**Kick-off: eight-wheeled autonomous cargo transporter**

Our estate, forestry and construction customers move tools, sacks and boxes over ground where vans cannot go and people still carry by hand. They want a low, flat-deck electric carrier on eight wheels. One person should steer it by radio, or let it follow them on foot. We plan to build 50 a year.

**Load**
- Payload 500 kg.
- Clear load floor at least 1,500 x 700 mm, no higher than 900 mm, with low rails all round.

**Size and mass**
- At most 2,500 mm long, 1,500 mm wide and 1,200 mm high, wheels at any point of their travel.
- Empty mass at most 450 kg, for the customers' trailers.

**Driving, fully laden**
- 9 km/h on the level.
- Climb a short 20° slope, and park on it.
- Turn on its own centre at tyre grips up to 0.8.
- Cross a 100 mm step.
- At least 250 mm of clear height under the body, standing still.
- Three hours at 5 km/h on firm, level ground between charges.

**Supply**
- 48 V system, 4.8 kW continuous.
- It must charge from the customers' existing 54 V, 25 A chargers.

**Control and safety**
- Radio control from 800 m in open ground.
- Follow a walking person a few metres ahead.
- An emergency stop that still works if the main controller has failed.
- Brakes that hold without power, yet can be released so that people can push a dead vehicle.

**Environment**
- -20 to +50 °C, rain, mud and wheel spray.
- It pushes through brush. The front needs protection that takes 400 N at any point.

Processes and suppliers are open. Please come back with the layout, the load cases behind it, and an honest list of what misses or still needs testing.

# The design

**What the brief loads**

The parts add up to about 402 kg, 15 % over my 350 kg specification figure, so I size for 902 kg laden.

- Wheel load: 902 x 9.81 / 8 = 1,106 N.
- Side force in a spot turn: 0.8 x 1,106 = 885 N a wheel.
- 20° slope: 902 x 9.81 x sin 20° = 3,026 N, or 76 N m a wheel on a 200 mm radius.

**Decisions**

1. **Skid steering.** With two steered axles the other two would still scrub in a turn on the spot, and eight steered wheels need eight more actuators. With skid steering the sides simply run against each other. The price is tyre wear and torque: 885 N x 0.2 m = 177 N m a wheel at the grip limit.

2. **A geared motor in every wheel.** Motors in the body would need chains or shafts across two moving suspension joints. A gearless hub of this size gives only the motor's 32 N m. Stepped planets on a fixed carrier give 42/21 x 81/18 = 9 to 1.
   - Rated: 9.5 x 9 x 0.94 = 80 N m. Peak: 32 x 9 x 0.94 = 270 N m.
   - Speed: 1,200 / 9 = 133 rpm, or 10 km/h.
   - The wheel runs on a 6006 and a 6203. In a spot turn the 6203 takes 1,106 x 102.5/131.5 + 885 x 200/131.5 = 2.2 kN, under half its static rating; at 1.4 times the even wheel load, as estimated below, 3.1 kN, about two thirds.
   - Gears run in grease in their own room. Motor and brake stay dry behind a lip seal.

3. **Two sprung arms on a sprung upright.** A rocking beam for each wheel pair would level the wheels but pass half of every stone's height on to the load. Here each wheel has a 255 mm swing arm, and each pair shares an upright on two parallel 195 mm wishbones, which keep it plumb.
   - An arm lifts its wheel 135 mm, and the wishbones add 108 mm.
   - As the wishbones rise they carry the tyres outward. At full bump the tyre rises past the skirt's lower edge, but by then its inner face is 12 mm outside the fascia.
   - Air springs suit a load that more than doubles the mass. A strut pair rises to 5.2 kN, which, with the wheel's own weight, stops an arm at about 2.4 times the laden wheel load.

4. **Wide swing-arm bearings.** The tyre stands 173.5 mm outboard of the bushes' middle and, at full droop, touches the ground 392 mm below them.
   - Moment: √((1,106 x 0.1735 + 885 x 0.392)² + (885 x 0.168)²) = 559 N m.
   - With bush centres 64 mm apart the moment alone puts 8.7 kN on a bush, or 13.6 MPa on 28 x 23 mm. I allow greased bronze 20 MPa, which a spacing under 43 mm would exceed. At 1.4 times the wheel load it is 19 MPa before the struts' push; that must be added before release, and the bushes lengthened if the sum passes 20.
   - A 35 mm spacer therefore carries the inboard cheek away from the post. The sleeves are hardened 420 stainless.

5. **A sealed hull with two spines.** The batteries are the heaviest bought parts, so they lie in a folded steel tub with its floor at 400 mm. A 270 mm wide box spine runs to each end, and S355 yokes across it carry the wishbones. A ladder frame alone would still need a sealed battery box. This hull does both jobs.

6. **An aluminium deck on a steel frame.** About 2 m² of 3 mm sheet weighs 16 kg, against 47 kg in steel. Cross members and a rib on the hull's lid support it. Studs in wide holes and slip tape let it grow in the sun.

7. **Tube rails and guard.** All are 25 x 1.5 mm tube, except the 20 mm chin bar under the guard. A 400 N push at the guard's end, 438 mm outside a stay, puts 175 N m on two tubes: 143 MPa if both share it.

8. **Power and stopping.** Two 48 V, 50 Ah packs supply 100 A steadily, which is 4.8 kW.
   - Each brake holds 24 x 9 = 216 N m at the wheel.
   - There are two stop buttons: with the one in the rear panel alone, nobody ahead of the vehicle could stop it by hand. The second hangs on a plate from the small front hoop, its middle about 54 mm above the guard. In the front fascia a hand would have to find the 95 mm gap between the guard's tubes.
   - The buttons' contacts lie in series in both channels of a safety relay with two run lines. Either line closes all the brakes without the processor.
   - A hold-to-run pendant, still to be designed, releases the brakes for pushing.
   - Two brake resistors take 2.5 kW when the packs cannot accept charge, so steep descents are slowed.

9. **Radio and following.** A UWB unit follows a carried tag. Its antennas sit behind the four corner panels, which are ASA because metal would block them. The radio receiver is bought in a set with its transmitter, the UWB unit in a set with its tag, and both sets go out whole with every vehicle.

**Making 50 a year**

- Hull, yokes, skirts, plates: laser-cut, folded where needed, and welded. Changes need no tooling.
- Rails and guard: bent or notched tube.
- Hub shell and cover: sand-cast A356-T6, then turned all over. At 400 of each a year, patterns are enough.
- Gears: hobbed or broached, then hardened. Planet and pinion are separate, so that the hob can run out.
- Rim halves: spun aluminium, bolted together round a tubeless 16 x 6.50-8 tyre.
- Bushes: turned with seat and bore in one chucking.
- Bought: motors' active parts, brakes, bearings, air springs, packs, drives, switchgear.

**Getting power to a moving wheel**

- The 9 mm lead leaves through the hollow axle, climbs inside the arm, swings in a slack bow to a guide on the lower wishbone, and plugs into the spine.
- The plug is fitted after threading. Its contacts unlatch when a motor comes off.
- Cables to the noses pass one grommet at each end. The noses themselves are open and drain. Their switches wear rubber boots, as does the front stop button, whose leads pass one more grommet in the deck.
- A membrane vent lets the hull breathe, and one-way valves drain it.

**Assembly and service**

1. Weld and coat the chassis; set the rivet nuts.
2. Weld and ream wishbones, uprights and arms; press in the bushes.
3. Build each motor on its axle, the planets timed by a jig.
4. Hang the wishbones and shocks, then the uprights with arms and struts. Shim each pivot before its bolt goes in.
5. Thread the motors' leads through the arms, bolt the motors on and fit the plugs.
6. Fit drives, batteries and the electronics tray; close the lid.
7. Fit fascias, lamps, switches and guard, then deck, rails and front stop button.
8. Fit the wheels; test brakes and stop circuit.

Wheels come off with five nuts. To reach the batteries, rails, deck, lid and electronics tray must come off; the front stop button's leads are first freed and drawn out of the deck. The 24 suspension pivots each have a grease nipple.

**Check against the brief**

| Target | Verdict |
|---|---|
| 50 a year | Met by the chosen processes |
| 500 kg payload | Even wheel load worked out; stresses in arms, wishbones and hull still to be, then load test to do |
| Load floor 1,500 x 700 | Met: about 1,709 long, 800 wide at the rail joints |
| Floor height 900 | Met: 790 at most standing, about 711 laden |
| Rails all round | Met; strength to be tested |
| 2,500 x 1,500 x 1,200 | Met: 2,230 long, 1,358 wide at full bump, 1,060 high at full droop |
| 450 kg empty | Met on the parts' sum, 402 kg; to be weighed |
| 9 km/h | Met: 10 km/h |
| 20° climb | Torque met: about 82 N m with 3 % rolling drag, just over the rating; heat to be tested |
| 20° parking | Met: 216 N m a wheel against 76 |
| Spot turn at grip 0.8 | Not shown: peak 270 against 177 N m evenly shared, but about 248 on the worst wheel at 1.4 times. Wheel loads to be worked out, and a stronger motor chosen if they are higher; heat and uneven wheel loads to be tested |
| 100 mm step | Travel met: laden, about 89 mm of arm and 62 mm of wishbone travel are left; traction to be tested |
| 250 mm under the body | Hull met: about 312 under the drain valves; missed if the uprights count, at 226 |
| Three hours | Rolling takes 0.03 x 8,849 N x 1.39 m/s = 370 W; even at 1 kW in all, 4.8 kWh lasts over four hours; to be tested |
| 48 V, 4.8 kW | Met by the parts' ratings; heat in the closed hull to be tested |
| 54 V, 25 A charging | Ratings met, about four hours; fit of the chargers' plug to be checked |
| 800 m radio, following | Receiver rated 1 km; both to be tested, with the transmitter and the tag that go out with every vehicle |
| Stop without controller | Met by circuit; to be validated |
| Brakes hold unpowered, release for pushing | Holding met; release missed: it needs the pendant, which is not part of this design, and is to be tested. The pendant must be designed and go out with every vehicle, with a current-limited 48 V source for flat packs; they draw on it along with the brakes, so its size has to be worked out for both |
| -20 to +50 °C, spray | To be tested. LiFePO4 packs as a rule take no charge below 0 °C: they need heaters, which the model lacks, or customers who can charge in the warm, which is to be asked |
| 400 N on the guard | Not shown: 143 MPa if both tubes share it, 285 on one alone, against S235's 235. The share is to be worked out, the wall thickened if need be; to be tested |

**Weak spots, all still open**

- On very grippy surfaces, around 1.1, a laden spot turn will probably stall. An even share would be 1.1 x 1,106 x 0.2 = 243 N m a wheel, but I estimate that the most heavily loaded wheels need about 340, against a peak of 270. The brief stops at 0.8; customers are to be asked whether they have such ground, which would need stronger motors.
- At full rebound the arm bolts' heads pass about 4 mm from the shocks' lower eyes. That is all the width the fork can have, so weld tolerances and play must be summed against it.
- The uprights hang lower than the hull, about 226 mm above the ground laden, and the motor plates lower still, at 140 mm. If the buyer counts them as body, larger wheels are needed, set further apart (a pair's tyres now stand 20 mm from each other) and with stronger motors.
- Brush that comes over the guard can press the front stop button. The vehicle then stands until someone unlatches the button by hand; to be tested in brush, and the button shrouded if it happens.
- That button's leads and contacts stand just ahead of the large front hoop. A load less than about 230 mm high can slide under the hoop's bar and crush them, so loads must be lashed behind the hoop, and both stop buttons tried before each day's work. That isn't enough for release: a plate must shield the leads and contacts from the load, and isn't in the model yet.
- There is no obstacle sensor. The operator must keep watch. From 800 m nobody can, so before release the vehicle needs safety-rated person detection that stops it whichever way it moves. Brush will trip that as well, so it needs an override that allows only a crawl while the operator, close by, holds a button; detection and override are to be tested in brush. Still to be worked out are the sensors, their places and a range that covers the stopping distance. The model lacks the detection, the override and the pendant's 48 V source.

design.py (build123d, millimetres) builds the pieces and their assembly, and ends with product, the parts list, where each made piece names the folder of its shop programs. Its other words: bodies: what moves as one, the first standing still; joins: how the copies of a body hold; joints: a tree, each at 0 in the pose drawn; stops: copies that meet at the end of a range; loops: pins that close a linkage; couples: gears, screws, belts and cables; rolls: how it runs on the floor; cables: drawn only; order: each copy with the way it comes from, and how far; show: about six seconds of the product at work; along: threaded on before the wire is fixed; carries: the load of its use; yearly: how many are made in a year; spec: the ratings, loads, sizes and flows of such a product; drives: what moves each axis; tools: tool points with their payload. Part 1 of 4:

FILE: design.py
"""Eight-wheeled cargo transporter: x to its right, y forward, z up."""
from collections import defaultdict
from math import acos, atan2, cos, degrees, hypot, pi, radians, sin, tan

from build123d import *


CLEAR = {3: 3.2, 4: 4.5, 5: 5.5, 6: 6.6, 8: 9}  # clearance holes, by screw
NUT_HOLE = {4: 6, 5: 7}  # for rivet nuts
EDGE_BREAK = 0.3  # on cut edges that a hand meets
# Thread, length, and where the thread starts and ends under the sheet's face. The closed ones keep the hull dry.
RIVET_NUTS = {"Rivet nut M4": (4, 10, 5, 10), "Rivet nut M5": (5, 12, 6, 12), "Closed rivet nut M4": (4, 15, 5, 13), "Closed rivet nut M5": (5, 17, 5, 14)}

# ---------------------------------------------------------------- deck and skin
DECK_X, DECK_Y, DECK_Z, DECK_T = 500, 945, 790, 3
NOSE_X, NOSE_Y, ROOT_X = 260, 1040, 307
FASCIA_Z, FASCIA_T = 660, 2
SHEET_T, SKIN_T, SPINE_T = 2, 1.5, 1.5  # hull; skirts and noses; spines and keels
SKIRT_X, SKIRT_Y, SKIRT_Z = 483, 911, 605
KNEE = (256, 971, 557)  # where the nose's skirt meets its chin
CHIN_X, CHIN_Y, CHIN_Z = 251, 820, 455
FRAME_Z = DECK_Z - DECK_T
SCREW_ROWS = (672, 776)
SIDE_SCREWS_Y = (19, 302, 340, 655, 930)
CORNER_SCREWS = ((481, 779), (447, 776), (332, 776), (481, 672))
NOSE_SCREWS_X = (17, 235)
NOSE_SIDE_SCREWS = (0.25, 0.88)  # along the nose's flank, from its root
SKIRT_HOLES, SKIRT_HOLE = ((477, 645), (470, 616)), 5  # x and z
SKIRT_WINDOW, SKIRT_WINDOWS_Y = (390, 76), (220, 660)  # behind the fascia
LAMP_AT, LAMP, LAMP_BOW, LAMP_BODY, LAMP_SCREW, LAMP_EAR = (403, 727), (162, 40, 3), 4, (132, 32, 22), 85, 9
ANTENNA_AT, ANTENNA, ANTENNA_WINDOW = (400, 682), (100, 24, 6), (120, 32)  # they look out through the corner panels, which are plastic
GAUGE_AT, GAUGE, GAUGE_BODY = (57, 755), (63, 36, 2), (56, 28, 24)  # places on the rear panel as seen from ahead
STOP_AT, STOP_HOLE, STOP_FLUTES, STOP_RIBS = (57, 699), 22.5, 12, 18  # IEC 60947-5-1 mounting hole D22
ISOLATOR_AT, ISOLATOR_PLATE, ISOLATOR_BODY, ISOLATOR_SCREW = (-80, 700), 72, 52, 29
SOCKET_AT, SOCKET_PLATE, SOCKET_BODY = (-78, 756), 35, 24

# ---------------------------------------------------------------- frame and hull
BOX, BOX_WALL, CROSS_WALL = 40, 2, 1.5  # deck frame
RAIL_X, STRINGER_Y = 426, 913
CROSS_Y = (321, 605, 830)
UNDER_Z = FRAME_Z - BOX
# Studs pressed flush into the deck hold it down on the skirts' flanges and on tabs of the cross members. Their holes are wide, their lock nuts take only 1 N m,
# and slip tape lies on the frame and under the hoops' feet, so that the deck can grow in the sun without lifting.
DECK_STUD, DECK_STUD_HOLE, DECK_WASHER, DECK_TAB, DECK_TAB_X = (5, 16), 8, (15, 1.2), (30, 30, 3), 200
EDGE_STUDS = [(468, 280 * k) for k in range(-3, 4)]
TAB_STUDS = [(s * DECK_TAB_X, y + (BOX + DECK_TAB[1]) / 2) for y in CROSS_Y[:2] for s in (-1, 1)]
HULL_X, HULL_Y, HULL_Z, HULL_TOP = 310, 301, 400, 739
BULKHEAD_TOP = 765
BULKHEAD_WINDOW = (250, 250, 540)  # wide, high, middle
HATCH, HATCH_OPENING, HATCH_T = (660, 598), (586, 540), 3
LID_T, GASKET_T, GASKET_SQUEEZED = 3, 3, 2  # the gasket is soft closed-cell EPDM sponge, ASTM D1056 2A1
LID_SPACER, GASKET_HOLE = (5.3, 10, GASKET_SQUEEZED), 11  # a spacer lies in each of the gasket's holes; the screws clamp the lid on them
LID_SCREWS = [(sx * x, sy * y) for sx in (-1, 1) for sy in (-1, 1) for x, y in ((320, 90), (320, 270), (110, 285))]
SPINE_X, SPINE_TOP = 135, 690
KEEL = ((HULL_Y, HULL_Z), (685, HULL_Z), (750, CHIN_Z + 3), (CHIN_Y, CHIN_Z + 3))
YOKE_T, YOKE_WINDOW = 4, (150, 34, 95, 718)  # long, high, x, z
YOKE = ((SPINE_X, 398), (212, 398), (212, 440), (178, 475), (178, 575), (214, 610), (214, 672), (262, 682), (262, 718), (215, UNDER_Z))
SHELF_W, SHELF_T = 35, 3  # leads the wheels' push from each pair of yokes into the spine
# A rib stands on the keel in line with each yoke and ties its two feet together. A limber hole lets condensation pass to the drain.
KEEL_RIB_H, KEEL_RIB_T, LIMBER_HOLE = 20, 2, 12
LEAD_Y, LEAD_Z, LEAD_D = 45, 516, 9  # the motor leads' sockets on the spine
LEAD_LANES = ((78, 450), (60, 438))  # x and z of the inner and the outer axle's lead in the spine
SOCKET_THREAD, PANEL_HOLE, SOCKET_FLANGE, SOCKET_TAIL, PLUG = (32, 1.5), 32.2, (40, 3), 25, (38, 60)  # sealed, keyed round connectors for 100 A
# A fan-cooled brake resistor stands in the open air on each spine; its terminals reach in through a port, which its gasket seals.
RESISTOR, RESISTOR_Y, RESISTOR_SCREW, RESISTOR_PORT, RESISTOR_PORT_X, RESISTOR_STUDS = (200, 90, 84), 717, (109, 30), (24, 64), 58, (-20, 0, 20)
NOSE_PORT_Z, NOSE_PORT = 590, 56
# The leads that each nose's grommet seals: x, height over its middle, diameter.
NOSE_LEADS = {"front": {"left lamp": (-8, 0, 4), "right lamp": (8, 0, 4), "left follow": (-18, 0, 3), "right follow": (18, 0, 3), "radio": (0, 0, 3),
                        "stop 1": (-13, 10, 4), "stop 2": (13, 10, 4)},
              "rear": {"fuse": (10, -8, 9), "contactor": (10, 8, 9), "stop 1": (-12, -8, 4), "stop 2": (-10, -16, 4), "gauge": (-12, 8, 4), "pendant": (-10, 16, 4),
                       "charge plus": (-2, 10, 6), "charge minus": (-2, -10, 6), "left follow": (-19, 0, 3), "right follow": (19, 0, 3), "radio": (-3, 0, 3)}}
NOSE_DRAIN = (170, 462, 10)  # the noses are open to the wheels' spray, and drain at their lowest edge: x, z, diameter
# So a rubber boot seals the back of each switch and of the socket, and grips its leads: wall, end wall, room before that, and the share by which it is moulded under size.
BOOT_WALL, BOOT_END, BOOT_ROOM, BOOT_STRETCH = 2, 4, 6, 0.035
STOP_BLOCK, STOP_LEAD_X, ISOLATOR_DEEP, ISOLATOR_LEAD_X, SOCKET_DEEP = (32, 40, 44), 7, 52, 12, 30
CHARGE_LEADS, CHARGE_SLOPE = {"charge plus": (5, 2), "charge minus": (-5, 2), "pendant": (0, -4)}, 30  # on the socket's back; they dive under the nose bearer
DRAIN_HOLE, TUB_DRAIN_Y, KEEL_DRAIN_Y = 12, 260, 330  # one-way valves let condensation out of hull and spines

# ---------------------------------------------------------------- rails and guard
TUBE, TUBE_WALL, RAIL_R, GUARD_R = 25, 1.5, 45, 38
NOTCH_LAND, BRACE_LAND = 5, 7  # a notched tube stops this far short of its mate's axis
FOOT_D, FOOT_T, FOOT_SCREWS = 76, 4, ((22, -12), (22, 12))
HOOP_Y, REAR_HOOP_Z = 867, 933
FRONT_HOOP_SHOULDER, FRONT_HOOP_X, FRONT_HOOP_Z = 945, 226, 1034
SMALL_HOOP_X, SMALL_HOOP_Y, SMALL_HOOP_Z = 171, 960, 893
FRONT_STOP_PLATE, FRONT_STOP_Z = (50, 72, 4), 856  # it hangs from the small front hoop's top bar and carries the front stop button
DECK_PORT, DECK_PORT_Y = 24, 895  # that button's leads come up through the deck here
REAR_BRACE_X = 197
BRACE_SET_BACK = {"front": (2.4, 0.2), "rear": (0, 0.4)}  # of a fishmouth that sits on a bend
SIDE_RAIL_Y, SIDE_POST_Y, SIDE_RAIL_Z, LINK_Z = 640, 200, 929, 874
RAIL_FOOT_Z, RAIL_PLUG = UNDER_Z + BOX_WALL, (21.8, 10)  # each leg stands on the stringer's floor and is screwed to it from below
FORK, FORK_WALL, FORK_GAP = (32, 30, 30), 3, 3  # wide, deep, high
GUARD_PLAN = ((0, 1140), (253, 1140), (351, 1050), (570, 1045), (633, 972))
GUARD_Z, GUARD_HIGH, GUARD_POST_X, GUARD_SEAM = 730, 120, 195, 0.5
GUARD_PLATE, GUARD_PLATE_T, GUARD_SCREW = 50, 4, 17.5
BACKING_T, BACKING_Y = 6, NOSE_Y - FASCIA_T - SKIN_T  # tapped plates behind the nose wall, propped on the bearer
CHIN_BAR, CHIN_BAR_R, CHIN_BAR_X, CHIN_BAR_Z = 20, 35, 210, 444
CHIN_LUG, CHIN_LUG_SCREW = (30, 60, 4), 32

# ---------------------------------------------------------------- suspension
CORNER_Y = 522
INNER_X, LOWER_Z, WISHBONE_GAP = 188, 420, 210
WISHBONE, WISHBONE_DROOP, WISHBONE_RANGE = 195, 35, (-5, 30)
PIVOT_TUBE, PIVOT_TUBE_L, LEG, LEG_WALL = 30, 154, 25, 2
BRIDGE_W, BRIDGE_S = 50, 110
BUSH_D, BUSH_L, BUSH_FLANGE, BUSH_FLANGE_T, BUSH_BORE = 24, 20, 30, 2.8, 18
ARM_BUSH_D, ARM_BUSH_L, ARM_BUSH_FLANGE, ARM_BUSH_BORE, ARM_GLAND = 34, 23, 38, 28, (31.2, 2.5)  # an O-ring in each keeps the grease in and the grit out
END_PLAY, RUNNING_PLAY, PIVOT_HOLE, EYE_HOLE = 0.2, 0.08, 12.2, 10.2
# The M12 bolts are class 8.8 and take 75 N m (35 kN). That is 330 MPa on the ends of a wishbone's long sleeve, which is hardened for it, and shortens it by this much;
# the bushes' flanges are thinner by as much, so that the end play is left.
SLEEVE_SQUEEZE = 0.2
# Each sleeve enters its welded fork with 2 mm to spare; a shim is then slid in at each end, picked from 0.5 to 1.5 thick to fill the gap.
SHIM_D, SHIM_T = 34, 1
PIVOT_END = BUSH_FLANGE_T + END_PLAY + SHIM_T
PIVOT_SPAN = PIVOT_TUBE_L + 2 * PIVOT_END
NIPPLE = (6, 5.5)  # grease nipple DIN 71412 A M6 on every pivot
ARM_X, ARM_PIVOT_Y, ARM_PIVOT_Z, ARM_RANGE = 405, 42, 392, (0, 36)
ARM_DEEP, ARM_WIDE, ARM_WALL, ARM_NOSE = 50, 40, 2.5, 32
ARM_NUT_HOLE, ARM_LEAD_HOLE, ARM_LEAD_S = 38, 24, 70  # the lead is threaded through both before it gets its plug
CLIP_S, CLIP_HOLE, CLIP_HIGH = 70, 6.5, 9  # the lead slides in a guide on the lower wishbone
LEAD_BOW = (100, 34, 72)  # the crown of the lead's slack: along the wishbone, above it, and off its middle
POST, POST_WALL, POST_Z = (60, 30), 2.5, (272, 614)
POST_CAP_T, BUFFER, BUFFER_STUD, BUFFER_TRAVEL = 8, (30, 30), (8, 10), 3  # bump stop, and the degrees that it gives
# The outboard cheek lies on the post. The inboard one stands off it on a box tube, which parts the swing arms' bushes as far as the shocks' feet allow.
CHEEK_SPACER, CHEEK_SPACER_L, SPACER_VENT = (POST[1], 50), 35, 4  # wide and high; long; its vent and drain
ARM_SPAN, ARM_PIVOT_X, ARM_BOLT_L = POST[0] + CHEEK_SPACER_L, ARM_X - CHEEK_SPACER_L / 2, 130
BOSS_L = ARM_SPAN - 2 * PIVOT_END
BOSS_D, BOSS_SEAT_L = ARM_DEEP - 2 * ARM_WALL, 50  # the boss lies between the arm tube's upper and lower wall
BOSS_NECK, BOSS_TAPER, BOSS_NIPPLE_Z = 40, 4, ARM_BUSH_L + 5 - BOSS_L / 2  # its neck reaches inboard and carries the nipple
SLEEVE_JOURNAL, SLEEVE_WAIST, WAIST_R = ARM_BUSH_L + BUSH_FLANGE_T + END_PLAY, 18, 2  # the arm's sleeve is hardened; its waist holds grease between the bushes
CHEEK_T, CHEEK, EAR, EAR_T = 5, (66, 362, 414), 20, 8
WEB_T, WEB_ABOVE, WEB_BELOW = 10, 24, 36  # the clevis's web is deepest at the post
GUSSET_T, GUSSET_COLLAR, GUSSET_SNIPE = 4, 12, 6  # a collar round the post backs the lower web out to its ears
LUG_BASE, LUG_HIGH, LUG_R, LUG_T, LUG_HOLE, LUG_BORE = 50, 32, 16, 10, 23, 20  # lined with a wrapped PTFE bush, ISO 3547 20 x 23 x 10
ARM_LUG_TOE = 65  # on the arm the lug's foot runs out toward the wheel, and spreads the struts' push along the tube's wall
EYE_R = 12
STRUT_D, STRUT_EYE, STRUT_S, STRUT_TOP_Z = 28, 18, 117, 585
SHOCK_D, SHOCK_EYE, SHOCK_Y, SHOCK_TOP = 36, 18, 30, (230, 655)
SHOCK_PLAY = 1  # between each shock's eye and its lug; it takes up what the welded lugs stray
AXLE_Y, TYRE_R, TYRE_W, TYRE_X = 210, 200, 166, 561
MOTOR_PLATE_D, MOTOR_PLATE_T, PILOT_D = 120, 6, 48
ARM_GUARD_X, ARM_GUARD_T, ARM_GUARD_S = 360, 4, (-55, 42)  # on the first and the last axle
ARM_END_S = (-5, ARM_NOSE)  # on the two axles between


def polar(r, angle):
    return r * cos(radians(angle)), r * sin(radians(angle))


def on_link(pivot, droop, along, above):
    """A point of a link that hangs droop degrees below level from its pivot."""
    c, s = polar(1, droop)
    return pivot[0] + along * c + above * s, pivot[1] - along * s + above * c


OUTER_X, OUTER_Z = on_link((INNER_X, LOWER_Z), WISHBONE_DROOP, WISHBONE, 0)
ARM = hypot(AXLE_Y - ARM_PIVOT_Y, ARM_PIVOT_Z - TYRE_R)
ARM_DROOP = degrees(atan2(ARM_PIVOT_Z - TYRE_R, AXLE_Y - ARM_PIVOT_Y))
STRUT_TOP = (POST[1] / 2 + LUG_HIGH, STRUT_TOP_Z)
EYE_SLEEVE_L = LUG_T + 2 * END_PLAY
STRUT_X = (EYE_SLEEVE_L + STRUT_EYE) / 2
SHOCK_SLEEVE_L = 2 * SHOCK_Y - SHOCK_EYE
SHOCK_LUG_Y = (SHOCK_SLEEVE_L - LUG_T) / 2 - SHOCK_PLAY  # a lug stands beside each shock's eye
MOTOR_X = ARM_X + ARM_WIDE / 2 + MOTOR_PLATE_T


def strut_foot(lift=0):
    return on_link((ARM_PIVOT_Y, ARM_PIVOT_Z), ARM_DROOP - lift, STRUT_S, ARM_DEEP / 2 + LUG_HIGH)


def shock_foot(lift=0):
    return on_link((INNER_X, LOWER_Z), WISHBONE_DROOP - lift, BRIDGE_S, LEG / 2 + LUG_HIGH)


# Eye to eye: longest, as drawn, shortest.
STRUT_L = [(Vector(STRUT_TOP) - Vector(strut_foot(a))).length for a in (ARM_RANGE[0], 0, ARM_RANGE[1])]
SHOCK_L = [(Vector(SHOCK_TOP) - Vector(shock_foot(a))).length for a in (WISHBONE_RANGE[0], 0, WISHBONE_RANGE[1] + BUFFER_TRAVEL)]

# ---------------------------------------------------------------- hub motor: z runs outboard from the mounting face
# Stepped planets: the sun drives each planet, whose pinion drives the ring: 42 / 21 x 81 / 18 = 9 to 1.
MODULE, SUN_TEETH, PLANET_TEETH, PINION_TEETH, BACKLASH = 1.5, 21, 42, 18, 0.1
RING_TEETH = SUN_TEETH + PLANET_TEETH + PINION_TEETH
PLANET_ORBIT = MODULE * (SUN_TEETH + PLANET_TEETH) / 2
PLANET_ANGLES = (0, 120, 240)
SUN_Z, SUN_L, SUN_BORE = 110.5, 20, 23
PLANET_Z, PLANET_W, PLANET_RECESS = 122, 8, (29, 2.5)
TOOTH_END, TIMING_HOLE, TIMING_R = 1.2, 4, 22  # the teeth are chamfered where they slide into mesh; a hole marks the planet's tooth that is set facing outward
PINION_Z, PINION_SPLINE, PINION_FLOAT = PLANET_Z + PLANET_RECESS[1], 28, 0.2  # the pinion's teeth, turned down, are the planet's spline
NEEDLES = (12, 15, 17)  # needle cage K 12 x 15 x 17
RING_Z, RING_W, RING_BORE, RING_PILOT, RING_FLANGE, RING_FLANGE_T = 131, 10, 119.1, 133, 158, 4
RING_SCREWS, RING_TAP, RING_DRILL = [polar(72.5, 60 * k) for k in range(6)], 14, 16.5
SHRINK, SNUG = 0.045, 0.00075  # interference: of a shrink fit, on the radius; of a bearing in aluminium, as a share of its size, which lasts to 65 K of warming
SLIP = 0.01  # play of a slip fit, on the radius
CARRIER_Z, CARRIER_T, CARRIER_HUB, CARRIER_LOBE, PLANET_PIN_D, PLANET_PIN_HEAD = 142, 10, 24, 11, 11, (28, 2)
PINION_W = CARRIER_Z - PINION_FLOAT - PINION_Z
# Involute serrations take the wheel's torque from the carrier into the axle, and from there into the flange: teeth, from, to.
SERRATION, SERRATION_PLAY, FLANGE_SERRATION, CARRIER_SERRATION = 0.5, 0.04, (56, 1, 9.5), (42, 138, CARRIER_Z + CARRIER_T)
HOB_ROOM, FLANGE_RELIEF, CARRIER_RELIEF = 6.5, 26.7, 19.7  # the hob runs out in reliefs; the one in the flange is also the gland of an O-ring
BAND_Z = FLANGE_SERRATION[2] + HOB_ROOM
CIRCLIP, CIRCLIP_GROOVE = (21, 26.4, 1.2), 1.3  # DIN 471 22 x 1.2
BEARINGS = {"6006": (30, 55, 13), "6807": (35, 47, 7), "6905": (25, 42, 9), "6203": (17, 40, 12)}
SEAT = {name: round(outside * (1 - SNUG) / 2, 3) for name, (_, outside, _) in BEARINGS.items()}
MAIN_BEARING_Z, CAP_BEARING_Z, WEB_BEARING_Z, END_BEARING_Z = 21, 63, 100.5, 153
MAIN_BEARING_END, CAP_BEARING_END, WEB_BEARING_END, END_BEARING_END = (z + size[2] for z, size in zip((MAIN_BEARING_Z, CAP_BEARING_Z, WEB_BEARING_Z, END_BEARING_Z), BEARINGS.values()))
BEARING_SHIM = (17, 24, END_BEARING_Z - CARRIER_Z - CARRIER_T)  # picked to leave the shell 0.05 of end float; it also keeps the carrier on
AXLE_END, AXLE_BORE, AXLE_BORE_Z, AXLE_THREAD, AXLE_RELIEF = -15, 12, 89, (20, 1.5), 17.6
KEY, KEY_DEPTH, KEYWAY_TOP, KEY_Z = (8, 7, 20), 4, 18.3, 44.5  # DIN 6885 A 8 x 7 x 20, for the brake
# DIN 6885 A 6 x 6 x 12: one key clocks the spider on the axle, another the stator on the spider.
MOTOR_KEY, MOTOR_KEY_DEPTH, MOTOR_KEYWAY, SPIDER_KEY_Z, STATOR_KEY_Z = (6, 6, 12), 3.5, 2.8, 92.8, 86
KEY_PLAY, KEY_FIT = 0.2, 0.03  # a key has play at its ends; it is tight in its seat (P9) and slides in the hub
# The lead's sheath ends in the axle. Its cores leave by the port for the Hall board and, through the spider's web, for the winding; the brake's pair leaves behind the brake.
SHEATH_Z, LEAD_SEAL_Z, CORE_PITCH, PHASE_D, HALL_LEAD_D, BRAKE_LEAD_D = 24, -10, 3.2, 3, 2.5, 2
PORT, PORT_Z, PHASE_Z, HALL_LEAD_Z, PHASE_HOLE, PHASE_HOLE_X = (11, 16), 80, 82, 78.5, 11, 31
BRAKE_LEAD_Z, BRAKE_LEAD_HOLE, BRAKE_GROOVE = 36.5, 5, (32, 6, 5)  # the groove in the brake's back: reach, wide, deep
FLANGE_T, FLANGE_HUB, FLANGE_BAND = 8, 42, 29.95
CORD, CORD_GAP, AXLE_O_RING = 2, 1.6, 26  # O-rings, and the room that squeezes them
AXLE_WASHER, WASHER_RECESS = (21, 37, 3), 37.5  # ISO 7089 M20
MOTOR_BOLTS = [polar(50, a) for a in (60, 120, 240, 300)]
SEAL, SEAL_Z = (FLANGE_HUB, 55, 7), 11.5
DRUM_D, RIB_GROOVES, RIB_GROOVE = 130, [27 + 4 * k for k in range(6)], (2, 2)
# The hub has two rooms. The cover's holds brake and motor and stays dry; the shell's holds the gears, in 100 g of NLGI 1 EP grease.
# The gear cover parts them: an O-ring seals its rim, a lip seal runs on a hardened ring on the rotor, and the web's sealed bearing shuts the way along the axle.
SPLIT_Z, SHELL_FLANGE, SHELL_FLANGE_T, SHELL_D, SHELL_BORE = 115.5, 192, 8, 172, 164
COVER_SCREWS = [polar(91, 30 + 60 * k) for k in range(6)]
COVER_Z, COVER_HUB, DRUM_Z, DRUM_BORE, DRUM_FLOOR_Z = 10.5, 68, 24, 120, MAIN_BEARING_END
COVER_D, COVER_BORE, COVER_BACK_Z = 171, 163, (53, 58)
SPIGOT_D, SPIGOT_Z, O_RING_GROOVE = 168, 118.5, 173
GEAR_COVER_Z, GEAR_COVER_BOSS, GEAR_COVER_RIM, GEAR_CORD, GEAR_CORD_GAP = 121, (62, 116.3), 1.5, 1.5, 1.1
GEAR_SEAL, SEAL_RING_BORE = (45, 52, 4), 41
GEAR_SEAL_Z, GEAR_CORD_Z = GEAR_COVER_Z - GEAR_SEAL[2], SPIGOT_Z + GEAR_COVER_RIM
HUB_FACE_Z, HUB_WALL, HUB_PILOT, HUB_CAP_Z = 163, 10, 56, 174
HUB_PLUG, HUB_PLUG_L, HUB_PLUG_HEAD = (32, 1.5), 7, (38, 3)  # the bright centre of the wheel; a forcing screw in its thread draws the shell off the axle
WHEEL_BOLTS, WHEEL_HOLE = [polar(55, 72 * k) for k in range(5)], 11
WHEEL_STUD, STUD_KNURL, STUD_HEAD = 38, 10.5, 20  # pressed in from inside; the countersunk head lies flush, and the plain shank passes both discs
WHEEL_WASHER = (25, 3.5)  # captive on each wheel nut; the nuts take 45 N m (22 kN) on seats free of paint, and again after the first run
RIM_SCREWS = [polar(86, 72 * k) for k in range(5)]  # they hold the halves against the tyre's pressure, on the hub and off it
SHELL_STEP = (158, 141)  # room for the rim's nuts: diameter, from
STATOR_D, STATOR_BORE, STACK_Z, STACK, END_TURN, COIL_R, SLOTS, POLES = 142, 90, 76, 30, 5, (51.5, 65.5), 18, 20
# Cap and web are screwed against the magnet ring's ends, each inside a lip that centres it.
ROTOR_D, ROTOR_BORE, ROTOR_T, ROTOR_LIP, ROTOR_LAND = 158, 150, 3, (159, 161, 2), (144.4, 6)
ROTOR_Z = (CAP_BEARING_Z + ROTOR_T, SPLIT_Z - ROTOR_T)
ROTOR_SEAT = ROTOR_LIP[0] / 2 - 2 * SLIP
ROTOR_SCREWS, ROTOR_SINK = [polar(75.25, 180 / POLES + 72 * k) for k in range(5)], 6.8  # ISO 10642 M3
ROTOR_VENTS, ROTOR_VENT = [polar(52, 60 * k) for k in range(6)], 25
SPIDER_Z, SPIDER_WEB_Z, SPIDER_END, SPIDER_INSIDE, SPIDER_BORE = 70, (86, 95), 99.5, 74, 36
BRAKE_HEX, BRAKE_HEX_END, BRAKE_END, BRAKE_DISC_Z, BRAKE_DISC_T = 46, 60, 55, 55.5, 3.4
HALL_D, HALL_BORE, BOARD_T, HALL_SCREWS, HALL_LEAD_X = STATOR_D, 64, 1.6, ((0, -40.5), (0, 40.5)), 34
# Three bipolar latches lie in the stator's slots and face the magnets, three slots or 600 electrical degrees apart: thick, wide, high.
LATCH, LATCH_R, LATCH_PITCH, LATCH_ANGLES = (1.5, 4, 3), 69.7, 1.27, [360 / SLOTS * (3 * k - 0.5) for k in (-1, 0, 1)]
RIM_D, RIM_FLANGE, RIM_W, RIM_T, RIM_R, DISC_R = 203, 224, 137, 3, 6, 4  # 8 inch rim
RIM_O_RING = (195, 4)  # the tyre is tubeless: this ring seals the vee between the halves, and the air presses it home
TYRE_Z, TYRE_BORE, TYRE_BEAD = TYRE_X - MOTOR_X, 198.5, 10  # the beads grip the rim and seal on it
RIM_SPLIT_Z = HUB_FACE_Z + RIM_T
RIM_DEPTH = {"inner": RIM_SPLIT_Z - TYRE_Z + RIM_W / 2, "outer": TYRE_Z + RIM_W / 2 - RIM_SPLIT_Z}
VALVE_HOLE, VALVE_FOOT, VALVE_Z = 8.8, 12.5, 13.5  # TR438 snap-in valve, on the flat between the vee and the bead


def tip_radius(teeth, module=MODULE):
    return module * (teeth / 2 + 1)


def spline_radius(teeth, module=MODULE):
    """Of the bore from which a spline for these teeth is broached."""
    return module * (teeth / 2 - 0.9)


FLANGE_TIP, CARRIER_TIP = (tip_radius(teeth, SERRATION) for teeth, _, _ in (FLANGE_SERRATION, CARRIER_SERRATION))
FLANGE_BORE, CARRIER_BORE = (round(2 * spline_radius(teeth, SERRATION), 1) for teeth, _, _ in (FLANGE_SERRATION, CARRIER_SERRATION))
AXLE = [(AXLE_BORE / 2, AXLE_END, 0.5), (10, AXLE_END, 1.2), (10, -3), (AXLE_RELIEF / 2, -3), (AXLE_RELIEF / 2, FLANGE_SERRATION[1]), (FLANGE_TIP, FLANGE_SERRATION[1], 0.5),
        (FLANGE_TIP, FLANGE_SERRATION[2]), (FLANGE_RELIEF / 2, FLANGE_SERRATION[2]), (FLANGE_RELIEF / 2, BAND_Z), (15, BAND_Z, 0.5), (15, BRAKE_END), (17.5, BRAKE_END, 0.5),
        (17.5, CAP_BEARING_END), (20, CAP_BEARING_END, 0.8), (20, SPIDER_WEB_Z[0], 0.3), (SPIDER_BORE / 2 + SHRINK, SPIDER_WEB_Z[0]), (SPIDER_BORE / 2 + SHRINK, SPIDER_END, 0.5),
        (14.5, SPIDER_END), (14.5, WEB_BEARING_Z - END_PLAY), (12.5 - SLIP, WEB_BEARING_Z - END_PLAY), (12.5 - SLIP, WEB_BEARING_END, 0.5), (CARRIER_TIP, WEB_BEARING_END),
        (CARRIER_TIP, CARRIER_SERRATION[2], 0.5), (8.5 - SLIP, CARRIER_SERRATION[2]), (8.5 - SLIP, END_BEARING_END, 0.8), (0, END_BEARING_END), (0, AXLE_BORE_Z + 2.2),
        (AXLE_BORE / 2, AXLE_BORE_Z)]
AXLE_GROOVES = ((CARRIER_RELIEF, CARRIER_SERRATION[1] - HOB_ROOM, CARRIER_SERRATION[1]), (CIRCLIP[0], CARRIER_Z - CIRCLIP_GROOVE, CARRIER_Z))
FLANGE = [(FLANGE_BORE / 2, 0, 0.3), (WASHER_RECESS / 2, 0), (WASHER_RECESS / 2, -4, 0.5), (PILOT_D / 2 - 0.2, -4, 0.5), (PILOT_D / 2 - 0.2, 0), (MOTOR_PLATE_D / 2, 0, 1),
          (MOTOR_PLATE_D / 2, FLANGE_T, 1), (FLANGE_HUB / 2, FLANGE_T), (FLANGE_HUB / 2, MAIN_BEARING_Z, 1.8), (FLANGE_BAND / 2, MAIN_BEARING_Z, 0.8),
          (FLANGE_BAND / 2, FLANGE_SERRATION[2]), (FLANGE_BORE / 2, FLANGE_SERRATION[2], 0.3)]
SPIGOT = SPIGOT_D / 2 - 0.03
COVER = [(SEAL[1] / 2, COVER_Z, 0.6), (COVER_HUB / 2, COVER_Z, 1), (COVER_HUB / 2, DRUM_Z), (DRUM_D / 2, DRUM_Z, 2), (DRUM_D / 2, COVER_BACK_Z[0]), (COVER_D / 2, COVER_BACK_Z[0], 2),
         (COVER_D / 2, SPLIT_Z - SHELL_FLANGE_T), (SHELL_FLANGE / 2, SPLIT_Z - SHELL_FLANGE_T, 1), (SHELL_FLANGE / 2, SPLIT_Z, 0.5), (SPIGOT, SPLIT_Z), (SPIGOT, SPIGOT_Z, 0.5),
         (COVER_BORE / 2, SPIGOT_Z, 0.5), (COVER_BORE / 2, COVER_BACK_Z[1], 1), (DRUM_BORE / 2, COVER_BACK_Z[1], 1), (DRUM_BORE / 2, DRUM_FLOOR_Z), (SEAT["6006"], DRUM_FLOOR_Z, 0.5),
         (SEAT["6006"], MAIN_BEARING_Z), (24.5, MAIN_BEARING_Z), (24.5, SEAL_Z + SEAL[2]), (SEAL[1] / 2, SEAL_Z + SEAL[2])]
SHELL = [(O_RING_GROOVE / 2, SPLIT_Z), (SHELL_FLANGE / 2, SPLIT_Z, 0.5), (SHELL_FLANGE / 2, SPLIT_Z + SHELL_FLANGE_T, 1), (SHELL_D / 2, SPLIT_Z + SHELL_FLANGE_T),
         (SHELL_D / 2, SHELL_STEP[1], 1), (SHELL_STEP[0] / 2, SHELL_STEP[1]), (SHELL_STEP[0] / 2, HUB_FACE_Z, 0.5),
         (HUB_PILOT / 2 - 0.1, HUB_FACE_Z), (HUB_PILOT / 2 - 0.1, HUB_CAP_Z, 2), (HUB_PLUG[0] / 2, HUB_CAP_Z), (HUB_PLUG[0] / 2, END_BEARING_END),
         (SEAT["6203"], END_BEARING_END), (SEAT["6203"], HUB_FACE_Z - HUB_WALL, 0.5), (RING_PILOT / 2, HUB_FACE_Z - HUB_WALL), (RING_PILOT / 2, RING_Z + RING_FLANGE_T, 0.5),
         (SHELL_BORE / 2, RING_Z + RING_FLANGE_T), (SHELL_BORE / 2, GEAR_CORD_Z + GEAR_CORD_GAP), (SPIGOT_D / 2, GEAR_CORD_Z + GEAR_CORD_GAP),
         (SPIGOT_D / 2, SPLIT_Z + CORD_GAP, 0.3), (O_RING_GROOVE / 2, SPLIT_Z + CORD_GAP)]
GEAR_COVER = [(GEAR_SEAL[1] / 2 - 2, GEAR_COVER_BOSS[1]), (GEAR_COVER_BOSS[0] / 2, GEAR_COVER_BOSS[1], 0.5), (GEAR_COVER_BOSS[0] / 2, SPIGOT_Z), (SPIGOT, SPIGOT_Z),
              (SPIGOT, GEAR_CORD_Z, 0.3), (SHELL_BORE / 2, GEAR_CORD_Z), (SHELL_BORE / 2, GEAR_COVER_Z, 0.3), (GEAR_SEAL[1] / 2, GEAR_COVER_Z, 0.4),
              (GEAR_SEAL[1] / 2, GEAR_SEAL_Z), (GEAR_SEAL[1] / 2 - 2, GEAR_SEAL_Z)]
SEAL_RING = [(SEAL_RING_BORE / 2, SPLIT_Z, 0.4), (GEAR_SEAL[0] / 2, SPLIT_Z, 0.2), (GEAR_SEAL[0] / 2, GEAR_COVER_Z, 0.8), (SEAL_RING_BORE / 2, GEAR_COVER_Z, 0.2)]
SPIDER = [(SPIDER_INSIDE / 2, SPIDER_Z, 0.5), (47, SPIDER_Z, 0.5), (47, STACK_Z), (STATOR_BORE / 2 + SHRINK, STACK_Z), (STATOR_BORE / 2 + SHRINK, SPIDER_WEB_Z[1], 0.8),
          (24, SPIDER_WEB_Z[1]), (24, SPIDER_END, 0.5), (SPIDER_BORE / 2, SPIDER_END, 0.3), (SPIDER_BORE / 2, SPIDER_WEB_Z[0], 0.5), (SPIDER_INSIDE / 2, SPIDER_WEB_Z[0])]
ROTOR_CAP = [(19, BRAKE_DISC_Z, 0.5), (27, BRAKE_DISC_Z, 0.5), (27, CAP_BEARING_Z), (ROTOR_SEAT, CAP_BEARING_Z, 0.3), (ROTOR_SEAT, ROTOR_Z[0], 0.5), (28, ROTOR_Z[0]),
             (28, CAP_BEARING_END, 0.5), (SEAT["6807"], CAP_BEARING_END, 0.5), (SEAT["6807"], CAP_BEARING_Z), (21.5, CAP_BEARING_Z), (21.5, CAP_BEARING_Z - 1), (19, CAP_BEARING_Z - 1)]
ROTOR_WEB = [(SEAT["6905"], WEB_BEARING_Z, 0.5), (26, WEB_BEARING_Z, 0.5), (26, ROTOR_Z[1]), (ROTOR_SEAT, ROTOR_Z[1], 0.5), (ROTOR_SEAT, SPLIT_Z, 0.3),
             (SEAL_RING_BORE / 2 + 0.02, SPLIT_Z), (SEAL_RING_BORE / 2 + 0.02, GEAR_COVER_Z, 0.5), (spline_radius(SUN_TEETH), GEAR_COVER_Z), (spline_radius(SUN_TEETH), SUN_Z),
             (19, SUN_Z), (19, WEB_BEARING_END), (SEAT["6905"], WEB_BEARING_END)]
SUN = [(SUN_BORE / 2, 0, 0.3), (tip_radius(SUN_TEETH), 0, 0.5), (tip_radius(SUN_TEETH), SUN_L, TOOTH_END), (SUN_BORE / 2, SUN_L, 0.3)]
PLANET = [(PLANET_RECESS[0] / 2, 0), (tip_radius(PLANET_TEETH), 0, TOOTH_END), (tip_radius(PLANET_TEETH), PLANET_W), (spline_radius(PINION_TEETH), PLANET_W),
          (spline_radius(PINION_TEETH), PLANET_RECESS[1]), (PLANET_RECESS[0] / 2, PLANET_RECESS[1])]
PINION = [(NEEDLES[1] / 2, 0, 0.3), (PINION_SPLINE / 2, 0, 0.5), (PINION_SPLINE / 2, PLANET_W - PLANET_RECESS[1]), (tip_radius(PINION_TEETH), PLANET_W - PLANET_RECESS[1]),
          (tip_radius(PINION_TEETH), PINION_W, TOOTH_END), (NEEDLES[1] / 2, PINION_W, 0.3)]
RING_SEAT = RING_PILOT / 2 - 0.015
RING = [(RING_BORE / 2, 0, TOOTH_END), (RING_FLANGE / 2, 0, 0.3), (RING_FLANGE / 2, RING_FLANGE_T, 0.3), (RING_SEAT, RING_FLANGE_T), (RING_SEAT, RING_W, 0.6), (RING_BORE / 2, RING_W)]
PIN_RACE = PINION_W + 2 * PINION_FLOAT
PLANET_PIN = [(0, -PIN_RACE - PLANET_PIN_HEAD[1]), (PLANET_PIN_HEAD[0] / 2, -PIN_RACE - PLANET_PIN_HEAD[1], 0.3), (PLANET_PIN_HEAD[0] / 2, -PIN_RACE), (NEEDLES[0] / 2, -PIN_RACE),
              (NEEDLES[0] / 2, 0), (PLANET_PIN_D / 2 + 0.02, 0), (PLANET_PIN_D / 2 + 0.02, CARRIER_T - 0.5, 0.5), (0, CARRIER_T - 0.5)]


def bush_profile(bore, outside, flange, thick, length, gland=None):
    mouth = [(bore / 2, gland[1] - thick), (gland[0] / 2, gland[1] - thick), (gland[0] / 2, -thick, 0.3)] if gland else [(bore / 2, -thick, 0.4)]
    return mouth + [(flange / 2, -thick, 0.3), (flange / 2, 0), (outside / 2 + 0.025, 0), (outside / 2 + 0.025, length, 0.6), (bore / 2, length, 0.4)]


def ring_profile(bore, outside, length, edge=0.5):
    return [(bore / 2, -length / 2, edge), (outside / 2, -length / 2, edge), (outside / 2, length / 2, edge), (bore / 2, length / 2, edge)]


BUSH = bush_profile(BUSH_BORE, BUSH_D, BUSH_FLANGE, BUSH_FLANGE_T - SLEEVE_SQUEEZE / 2, BUSH_L)
ARM_BUSH = bush_profile(ARM_BUSH_BORE, ARM_BUSH_D, ARM_BUSH_FLANGE, BUSH_FLANGE_T, ARM_BUSH_L, ARM_GLAND)
ARM_BOSS = [(ARM_BUSH_D / 2, -BOSS_L / 2, 0.5), (BOSS_NECK / 2, -BOSS_L / 2, 0.5), (BOSS_NECK / 2, BOSS_L / 2 - BOSS_SEAT_L - BOSS_TAPER), (BOSS_D / 2, BOSS_L / 2 - BOSS_SEAT_L),
            (BOSS_D / 2, BOSS_L / 2, 0.5), (ARM_BUSH_D / 2, BOSS_L / 2, 0.5)]
PIVOT_BARREL = ring_profile(BUSH_D, PIVOT_TUBE, PIVOT_TUBE_L)
LONG_SLEEVE = ring_profile(PIVOT_HOLE, BUSH_BORE - RUNNING_PLAY, PIVOT_SPAN - 2 * SHIM_T, 0.3)
SHORT_SLEEVE = ring_profile(PIVOT_HOLE, ARM_BUSH_BORE - RUNNING_PLAY, ARM_SPAN - 2 * SHIM_T)
WAIST_Z, WAIST_DEEP = ARM_SPAN / 2 - SHIM_T - SLEEVE_JOURNAL, (ARM_BUSH_BORE - SLEEVE_WAIST) / 2
WAIST = [(ARM_BUSH_BORE / 2, WAIST_Z), (SLEEVE_WAIST / 2, WAIST_Z - WAIST_DEEP), (SLEEVE_WAIST / 2, WAIST_DEEP - WAIST_Z), (ARM_BUSH_BORE / 2, -WAIST_Z)]
EYE_SLEEVE = ring_profile(EYE_HOLE, LUG_BORE - RUNNING_PLAY, EYE_SLEEVE_L, 0.3)
SHOCK_SLEEVE = ring_profile(EYE_HOLE, LUG_BORE - RUNNING_PLAY, SHOCK_SLEEVE_L, 0.3)

# ---------------------------------------------------------------- inside the hull
PACK, PACK_X, PACK_TERMINALS = (285, 395, 240), 143.5, ((25, -170), (-25, -170))  # plus, minus
PACK_HANDLE, PACK_HANDLE_X = (60, 130, 45), 85  # the pockets of the two handles
PAD, PAD_Y = (570, 50, 5), 105
STOP_Y, STOP_L, TIE_X, TIE_L, TIE_TOP = 211.5, 600, 265, 280, 40  # the rods stand 28 above the terminals, and so lead the tray down over them
CHOCK, CHOCK_L = 20, 160
PACK_Z = HULL_Z + SHEET_T + PAD[2]
TRAY, TRAY_WINDOW = (570, 456, 3), (130, 70)
TRAY_Z = PACK_Z + PACK[2] + PAD[2] + TRAY[2]
DRIVE, DRIVE_AT, DRIVE_SCREWS = (150, 170, 45), (212, 575), (67, 60)
# On the hull's left side, where a hand reaches them under the skirt: the branch fuses.
SERVICE_Z, FUSE_BOX, FUSE_PORT, FUSE_STUDS = 715, (110, 40, 36), (92, 20), (-36, -18, 0, 18, 36)
# Across from them a membrane vent lets the sealed hull breathe: thread, its length, its hole, and the head's width and height.
VENT_THREAD, VENT_L, VENT_HOLE, VENT_HEAD = (12, 1.5), 10, 12.5, (17, 7)
# On the tray: size of the case, and the places of its copies.
UNITS = {"Main fuse": ((80, 36, 24), [(0, -140)]), "Contactor": ((60, 56, 32), [(-60, -45)]), "Busbar": ((150, 26, 20), [(110, -25), (110, 25)]),
         "Converter": ((110, 70, 32), [(195, 165)]), "Radio": ((80, 50, 22), [(-205, 30)]), "Follow unit": ((90, 60, 24), [(-200, 165)]),
         "Brake relay": ((56, 32, 32), [(-190, -65), (-190, -20)]), "Chopper": ((120, 50, 32), [(150, -72)]), "Safety relay": ((100, 70, 24), [(-70, 65)])}
UNIT_EAR, CLINCH_HOLE = 8, 5.4
CONTROLLER, CONTROLLER_AT, STANDOFF, STANDOFF_D = (170, 90), (0, 165), 10, 4.2
CONTROLLER_SCREWS = [(x, y) for x in (-80, -27, 27, 80) for y in (-40, 40)]
CONTROLLER_PLUGS = {"power": (-64, -37), "stop": (-44, -37), "contactor": (-11, -38), "brakes 1": (11, -38), "brakes 2": (44, -38), "lamps": (64, -38),
                    "radio": (-64, 38), "follow": (-44, 38), "heat": (-11, 38), "pendant": (11, 38), "gauge": (42, 38), "CAN": (62, 38)}

X, Y, Z = Vector(1, 0, 0), Vector(0, 1, 0), Vector(0, 0, 1)
UP = (Align.CENTER, Align.CENTER, Align.MIN)
DOWN = (Align.CENTER, Align.CENTER, Align.MAX)
CUT = Mode.SUBTRACT


# ================================================================ features
def frame(origin, z=Z, x=None):
    return Location(Plane(origin=origin, x_dir=x, z_dir=z))


def holes(points, d, along=Z, reach=8):
    """Holes that reach so far each way from the points."""
    with Locations(*[frame(p, along) for p in points]):
        Cylinder(d / 2, 2 * reach, mode=CUT)

def window(at, wide, high, along=Z, radius=3, reach=8):
    with BuildSketch(Plane(origin=at, x_dir=X, z_dir=along)) as outline:
        RectangleRounded(wide, high, radius)
    extrude(outline.sketch, amount=reach, both=True, mode=CUT)


def chamfered(profile):
    """A half section (r, z); a third number breaks that corner."""
    points = []
    for before, corner, after in zip(profile[-1:] + profile[:-1], profile, profile[1:] + profile[:1]):
        here = Vector(corner[:2])
        ends = [here + (Vector(p[:2]) - here).normalized() * corner[2] for p in (before, after)] if len(corner) > 2 else [here]
        points += [(p.X, p.Y) for p in ends]
    return points


def turn(profile, mode=Mode.ADD):
    outline = Wire.make_polygon([(r, 0, z) for r, z in chamfered(profile)])
    revolve(Face(outline), Axis.Z, mode=mode)


def box_tube(wide, high, wall, start, end):
    with BuildSketch(Plane.XY.offset(start)) as section:
        RectangleRounded(wide, high, 1.5 * wall)
        RectangleRounded(wide - 2 * wall, high - 2 * wall, 0.5 * wall, mode=CUT)
    extrude(section.sketch, amount=end - start)


def hexagon(across, start, end, mode=Mode.ADD):
    with BuildSketch(Plane.XY.offset(start)) as section:
        RegularPolygon(across / 2, 6, major_radius=False)
    extrude(section.sketch, amount=end - start, mode=mode)


def mill_hexagon(across, start, end):
    with BuildSketch(Plane.XY.offset(start)) as scrap:
        Circle(across)
        RegularPolygon(across / 2, 6, major_radius=False, mode=CUT)
    extrude(scrap.sketch, amount=end - start, mode=CUT)


def bends_of(points, radius):
    """For each corner of a path: where its bend starts, the bend's middle, and where it ends."""
    points, bends = [Vector(p) for p in points], []
    for before, corner, after in zip(points, points[1:], points[2:]):
        a, b = (corner - before).normalized(), (after - corner).normalized()
        half = radians(a.get_angle(b)) / 2
        bends.append((corner - a * radius * tan(half), corner + (b - a).normalized() * radius * (1 / cos(half) - 1), corner + b * radius * tan(half)))
    return bends


def bent_tube(points, radius, d=TUBE):
    edges, last = [], Vector(points[0])
    for start, middle, end in bends_of(points, radius):
        edges += [Edge.make_line(last, start), Edge.make_three_point_arc(start, middle, end)]
        last = end
    with BuildSketch(Plane(origin=points[0], z_dir=Vector(points[1]) - Vector(points[0]))) as section:
        Circle(d / 2)
        Circle(d / 2 - TUBE_WALL, mode=CUT)
    sweep(section.sketch, path=Wire(edges + [Edge.make_line(last, points[-1])]))


def notched_tube(start, end, notches):
    """Rail tube along z, with a fishmouth for each (z, direction, diameter)."""
    turn([(TUBE / 2 - TUBE_WALL, start), (TUBE / 2, start), (TUBE / 2, end), (TUBE / 2 - TUBE_WALL, end)])
    for z, along, d in notches:
        holes([(0, 0, z)], d, along, TUBE)


def fold(facets, inside, t=SHEET_T, neighbours=(), corner=0):
    """Folded sheet from the flat facets of its outer face. Facets that share an edge are joined by a bend of radius t;
    at an edge shared with one of the neighbours the sheet stops where the two inner faces meet, which leaves a vee for the weld."""
    def outward(facet):
        normal = sum((a.cross(b) for a, b in zip(facet, facet[1:] + facet[:1])), Vector()).normalized()
        return normal if normal.dot(facet[0] - Vector(inside)) > 0 else -normal

    def clipped(points, origin, way):
        kept = []
        for a, b in zip(points, points[1:] + points[:1]):
            da, db = (a - origin).dot(way), (b - origin).dot(way)
            kept += [a] * (da <= 1e-6) + ([a + (b - a) * (da / (da - db))] if min(da, db) < -1e-6 and max(da, db) > 1e-6 else [])
        return kept

    facets = [[Vector(p) for p in facet] for facet in facets]
    others = facets + [[Vector(p) for p in facet] for facet in neighbours]
    middle = lambda facet: sum(facet, Vector()) / len(facet)
    flats, bends = [list(facet) for facet in facets], defaultdict(list)
    for i, facet in enumerate(facets):
        normal = outward(facet)
        for a, b in zip(facet, facet[1:] + facet[:1]):
            for k, other in enumerate(others):
                if k != i and all(any((p - q).length < 1e-4 for q in other) for p in (a, b)):
                    angle, convex = normal.get_angle(outward(other)), (middle(other) - a).dot(normal) < 0
                    way = (b - a).normalized().cross(normal)
                    way = way if way.dot(a - middle(facet)) > 0 else -way
                    start = a - way * (t * convex + t * (k < len(facets))) * tan(radians(angle) / 2)
                    if angle > 0.1:
                        flats[i] = clipped(flats[i], start, way)
                    if k < len(facets):
                        bends[min(i, k), max(i, k)].append((i, start, way, normal, angle, convex))
    solids = []
    for sides in bends.values():
        _, start, way, normal, angle, convex = sides[0]
        line = normal.cross(way)
        spans = [[(p - start).dot(line) for p in flats[i] if abs((p - origin).dot(across)) < 1e-4] for i, origin, across, *_ in sides]
        a, b = start + line * max(map(min, spans)), start + line * min(map(max, spans))
        axis = Axis(start - normal * 2 * t, line) if convex else Axis(start + normal * t, -line)
        solids.append(Solid.revolve(Face(Wire.make_polygon([a, b, b - normal * t, a - normal * t])), angle, axis))
    for i, flat in enumerate(flats):
        face = Face(Wire.make_polygon(flat))
        roots = [(start, way) for sides in bends.values() for k, start, way, *_ in sides if k == i]
        if corner:
            face = face.fillet_2d(corner, [v for v in face.vertices() if all((Vector(v) - start).dot(way) < -corner for start, way in roots)])
        solids.append(Solid.extrude(face, -outward(facets[i]) * t))
    add(solids[0].fuse(*solids[1:], tol=1e-4))


def gear_flanks(teeth, root, tip, thinner, module=MODULE):
    """For each tooth of a 20 degree involute gear, its flanks as points (x, y) from the root over the tip and back; the first tooth points along x."""
    base, involute = module * teeth / 2 * cos(radians(20)), lambda a: tan(a) - a
    half = lambda r: degrees(pi / 2 / teeth - thinner / module / teeth + involute(radians(20)) - involute(acos(min(base / r, 1))))
    start = max(root, base)
    radii = [root] * (root < base) + [start, (start + tip) / 2, tip]
    return [[[polar(r, 360 * k / teeth + side * half(r)) for r in radii[::-side]] for side in (-1, 1)] for k in range(teeth)]


def gear_face(flanks, z):
    edges, at = [], lambda p: Vector(*p, z)
    for (rise, fall), (following, _) in zip(flanks, flanks[1:] + flanks[:1]):
        edges += [Edge.make_line(at(rise[0]), at(rise[1]))] * (len(rise) > 3)
        edges += [Edge.make_three_point_arc(*map(at, rise[-3:])), Edge.make_line(at(rise[-1]), at(fall[0])), Edge.make_three_point_arc(*map(at, fall[:3]))]
        edges += [Edge.make_line(at(fall[-2]), at(fall[-1]))] * (len(fall) > 3)
        edges.append(Edge.make_line(at(fall[-1]), at(following[0])))
    return Face(Wire(edges))


def spur_flanks(teeth, thinner=BACKLASH, module=MODULE, proud=0):
    return gear_flanks(teeth, module * (teeth / 2 - 1.25), tip_radius(teeth, module) + proud, thinner, module)


def spline_flanks(teeth, tip, module=MODULE):
    """The broach's outline for a hub that sits on these teeth."""
    return gear_flanks(teeth, spline_radius(teeth, module) - 0.1, tip + 0.05, 0, module)


RING_FLANKS = gear_flanks(RING_TEETH, RING_BORE / 2 - 0.1, MODULE * (RING_TEETH / 2 + 1.25), -BACKLASH)
WEB_SPLINE, PLANET_SPLINE = spline_flanks(SUN_TEETH, tip_radius(SUN_TEETH)), spline_flanks(PINION_TEETH, PINION_SPLINE / 2)
FLANGE_SPLINE, CARRIER_SPLINE = spline_flanks(FLANGE_SERRATION[0], FLANGE_TIP, SERRATION), spline_flanks(CARRIER_SERRATION[0], CARRIER_TIP, SERRATION)

# ================================================================ chassis: the pieces of one end are drawn at the front
FLANK = atan2(ROOT_X - NOSE_X, NOSE_Y - DECK_Y)
FLANK_NORMAL = Vector(cos(FLANK), sin(FLANK), 0)
SET_IN = FASCIA_T * (1 / cos(FLANK) - tan(FLANK))
WALL_X, WALL_Y = DECK_X - FASCIA_T, DECK_Y - FASCIA_T
ROOT = Vector(ROOT_X - SET_IN, WALL_Y, FASCIA_Z)
TIP = Vector(NOSE_X - SET_IN, NOSE_Y - FASCIA_T, FASCIA_Z)
CORNER, HEM, CHIN = Vector(WALL_X, WALL_Y, FASCIA_Z), Vector(SKIRT_X, SKIRT_Y, SKIRT_Z), Vector(CHIN_X, CHIN_Y, CHIN_Z)
ROOT_HEM = Axis((0, SKIRT_Y, SKIRT_Z), X).intersect(Plane(origin=ROOT, z_dir=(TIP - ROOT).cross(Vector(KNEE) - ROOT)))
MITRE = Vector(WALL_X - (WALL_Y - STRINGER_Y), STRINGER_Y, FRAME_Z)
IN_NOSE = (0, 880, 700)


def left(points):
    return [Vector(-Vector(p).X, Vector(p).Y, Vector(p).Z) for p in points]


def across(*points):
    """A facet from the points of its right half."""
    return [Vector(p) for p in points] + left(points)[::-1]


def lengthwise(*points):
    """A facet from the points of its front half."""
    return [Vector(p) for p in points] + [Vector(Vector(p).X, -Vector(p).Y, Vector(p).Z) for p in points][::-1]


def wall(a, b, top=FRAME_Z):
    a, b = Vector(a), Vector(b)
    return [a, b, Vector(b.X, b.Y, top), Vector(a.X, a.Y, top)]


def with_flanks(middle, flank):
    return [middle, flank, left(flank)]


def raised(p):
    return Vector(p.X, p.Y, FRAME_Z)


SKIN = {
    "side": [lengthwise(CORNER, raised(CORNER)), lengthwise(HEM, CORNER), lengthwise(raised(CORNER), MITRE, (RAIL_X + BOX / 2 - 0.3, STRINGER_Y, FRAME_Z))],
    "corner": [wall(ROOT, CORNER), [ROOT, CORNER, HEM, ROOT_HEM], [raised(ROOT), raised(CORNER), MITRE, (ROOT.X, STRINGER_Y, FRAME_Z)]],
    "nose wall": with_flanks(across(TIP, raised(TIP)), wall(ROOT, TIP)),
    "nose skirt": with_flanks(across(KNEE, TIP), [ROOT, TIP, KNEE, ROOT_HEM]),
    "chin": with_flanks(across(CHIN, KNEE), [ROOT_HEM, KNEE, CHIN]),
    "nose back": with_flanks(across(CHIN, (CHIN_X, CHIN_Y, UNDER_Z)), wall(CHIN, ROOT_HEM, UNDER_Z)),
}


def skin(name):
    others = [facet for other, facets in SKIN.items() if other != name for facet in facets]
    corners = [mirrored for facet in SKIN["corner"] for mirrored in (left(facet), lengthwise(*facet)[len(facet):])]
    fold(SKIN[name], IN_NOSE, SKIN_T, neighbours=others + corners)


# Screw places, on the outer face of the fascia.
SIDE_SCREWS = [(DECK_X, s * y, z) for z in SCREW_ROWS for y in SIDE_SCREWS_Y for s in (-1, 1)]
PANEL_SCREWS = [(x, DECK_Y, z) for x, z in CORNER_SCREWS]
LAMP_SCREWS = [(LAMP_AT[0] + s * LAMP_SCREW, DECK_Y, LAMP_AT[1]) for s in (-1, 1)]
NOSE_SCREWS = [(s * x, NOSE_Y, z) for z in SCREW_ROWS for x in NOSE_SCREWS_X for s in (-1, 1)]
FLANK_SCREWS = [(ROOT_X + f * (NOSE_X - ROOT_X), DECK_Y + f * (NOSE_Y - DECK_Y), SCREW_ROWS[1]) for f in NOSE_SIDE_SCREWS]
GUARD_SCREWS = [(s * GUARD_POST_X + a * GUARD_SCREW, NOSE_Y, GUARD_Z + b * GUARD_SCREW) for s in (-1, 1) for a in (-1, 1) for b in (-1, 1)]
ISOLATOR_SCREWS = [(ISOLATOR_AT[0] + a * ISOLATOR_SCREW, NOSE_Y, ISOLATOR_AT[1] + b * ISOLATOR_SCREW) for a in (-1, 1) for b in (-1, 1)]
CHIN_SCREWS = [(s * CHIN_BAR_X, CHIN_Y, CHIN_BAR_Z + CHIN_LUG_SCREW) for s in (-1, 1)]
STRINGER_SCREWS = [(b, BOX / 2, s * (HOOP_Y + a)) for s in (-1, 1) for a, b in FOOT_SCREWS]
STRINGER_SOCKETS = [(0, BOX / 2, s * y) for s in (-1, 1) for y in (SIDE_POST_Y, SIDE_RAIL_Y)]
BEARER_SCREWS = [(b, BOX / 2, s * (SMALL_HOOP_X + a)) for s in (-1, 1) for a, b in FOOT_SCREWS]
BEARER_HALF = TIP.X + (TIP.Y - SMALL_HOOP_Y) * tan(FLANK) - SKIN_T / cos(FLANK)
TIE_HOLES = [(0, LEG / 2, s * TIE_X) for s in (-1, 1)]
SOCKET_HOLE = TUBE + 1
FUSE_SCREWS = [(-HULL_X, s * (FUSE_BOX[0] / 2 + UNIT_EAR), SERVICE_Z) for s in (-1, 1)]
RESISTOR_SCREWS = [(a * RESISTOR_SCREW[0], RESISTOR_Y + b * RESISTOR_SCREW[1], SPINE_TOP) for a in (-1, 1) for b in (-1, 1)]


def on_nose(at):
    return at[0], NOSE_Y, at[1]


def nose_screw_holes(d):
    holes(NOSE_SCREWS, d, Y)
    holes(FLANK_SCREWS, d, FLANK_NORMAL)
    holes(left(FLANK_SCREWS), d, left([FLANK_NORMAL])[0])


def make_stringer():
    with BuildPart() as p:
        box_tube(BOX, BOX, BOX_WALL, -STRINGER_Y, STRINGER_Y)
        holes(STRINGER_SOCKETS, SOCKET_HOLE, Y)
        holes(STRINGER_SOCKETS, CLEAR[8], Y, 2 * BOX)
        holes(STRINGER_SCREWS, NUT_HOLE[5], Y)
    return p.part


def make_cross_member():
    with BuildPart() as p:
        box_tube(BOX, BOX, CROSS_WALL, BOX / 2 - RAIL_X, RAIL_X - BOX / 2)
    return p.part


def make_deck_tab():
    wide, long, t = DECK_TAB
    with BuildPart() as p:
        with BuildSketch() as outline:
            Rectangle(wide, long)
            fillet(outline.vertices().group_by(Axis.Y)[-1], 8)
            Circle(DECK_STUD_HOLE / 2, mode=CUT)
        extrude(amount=-t)
    return p.part
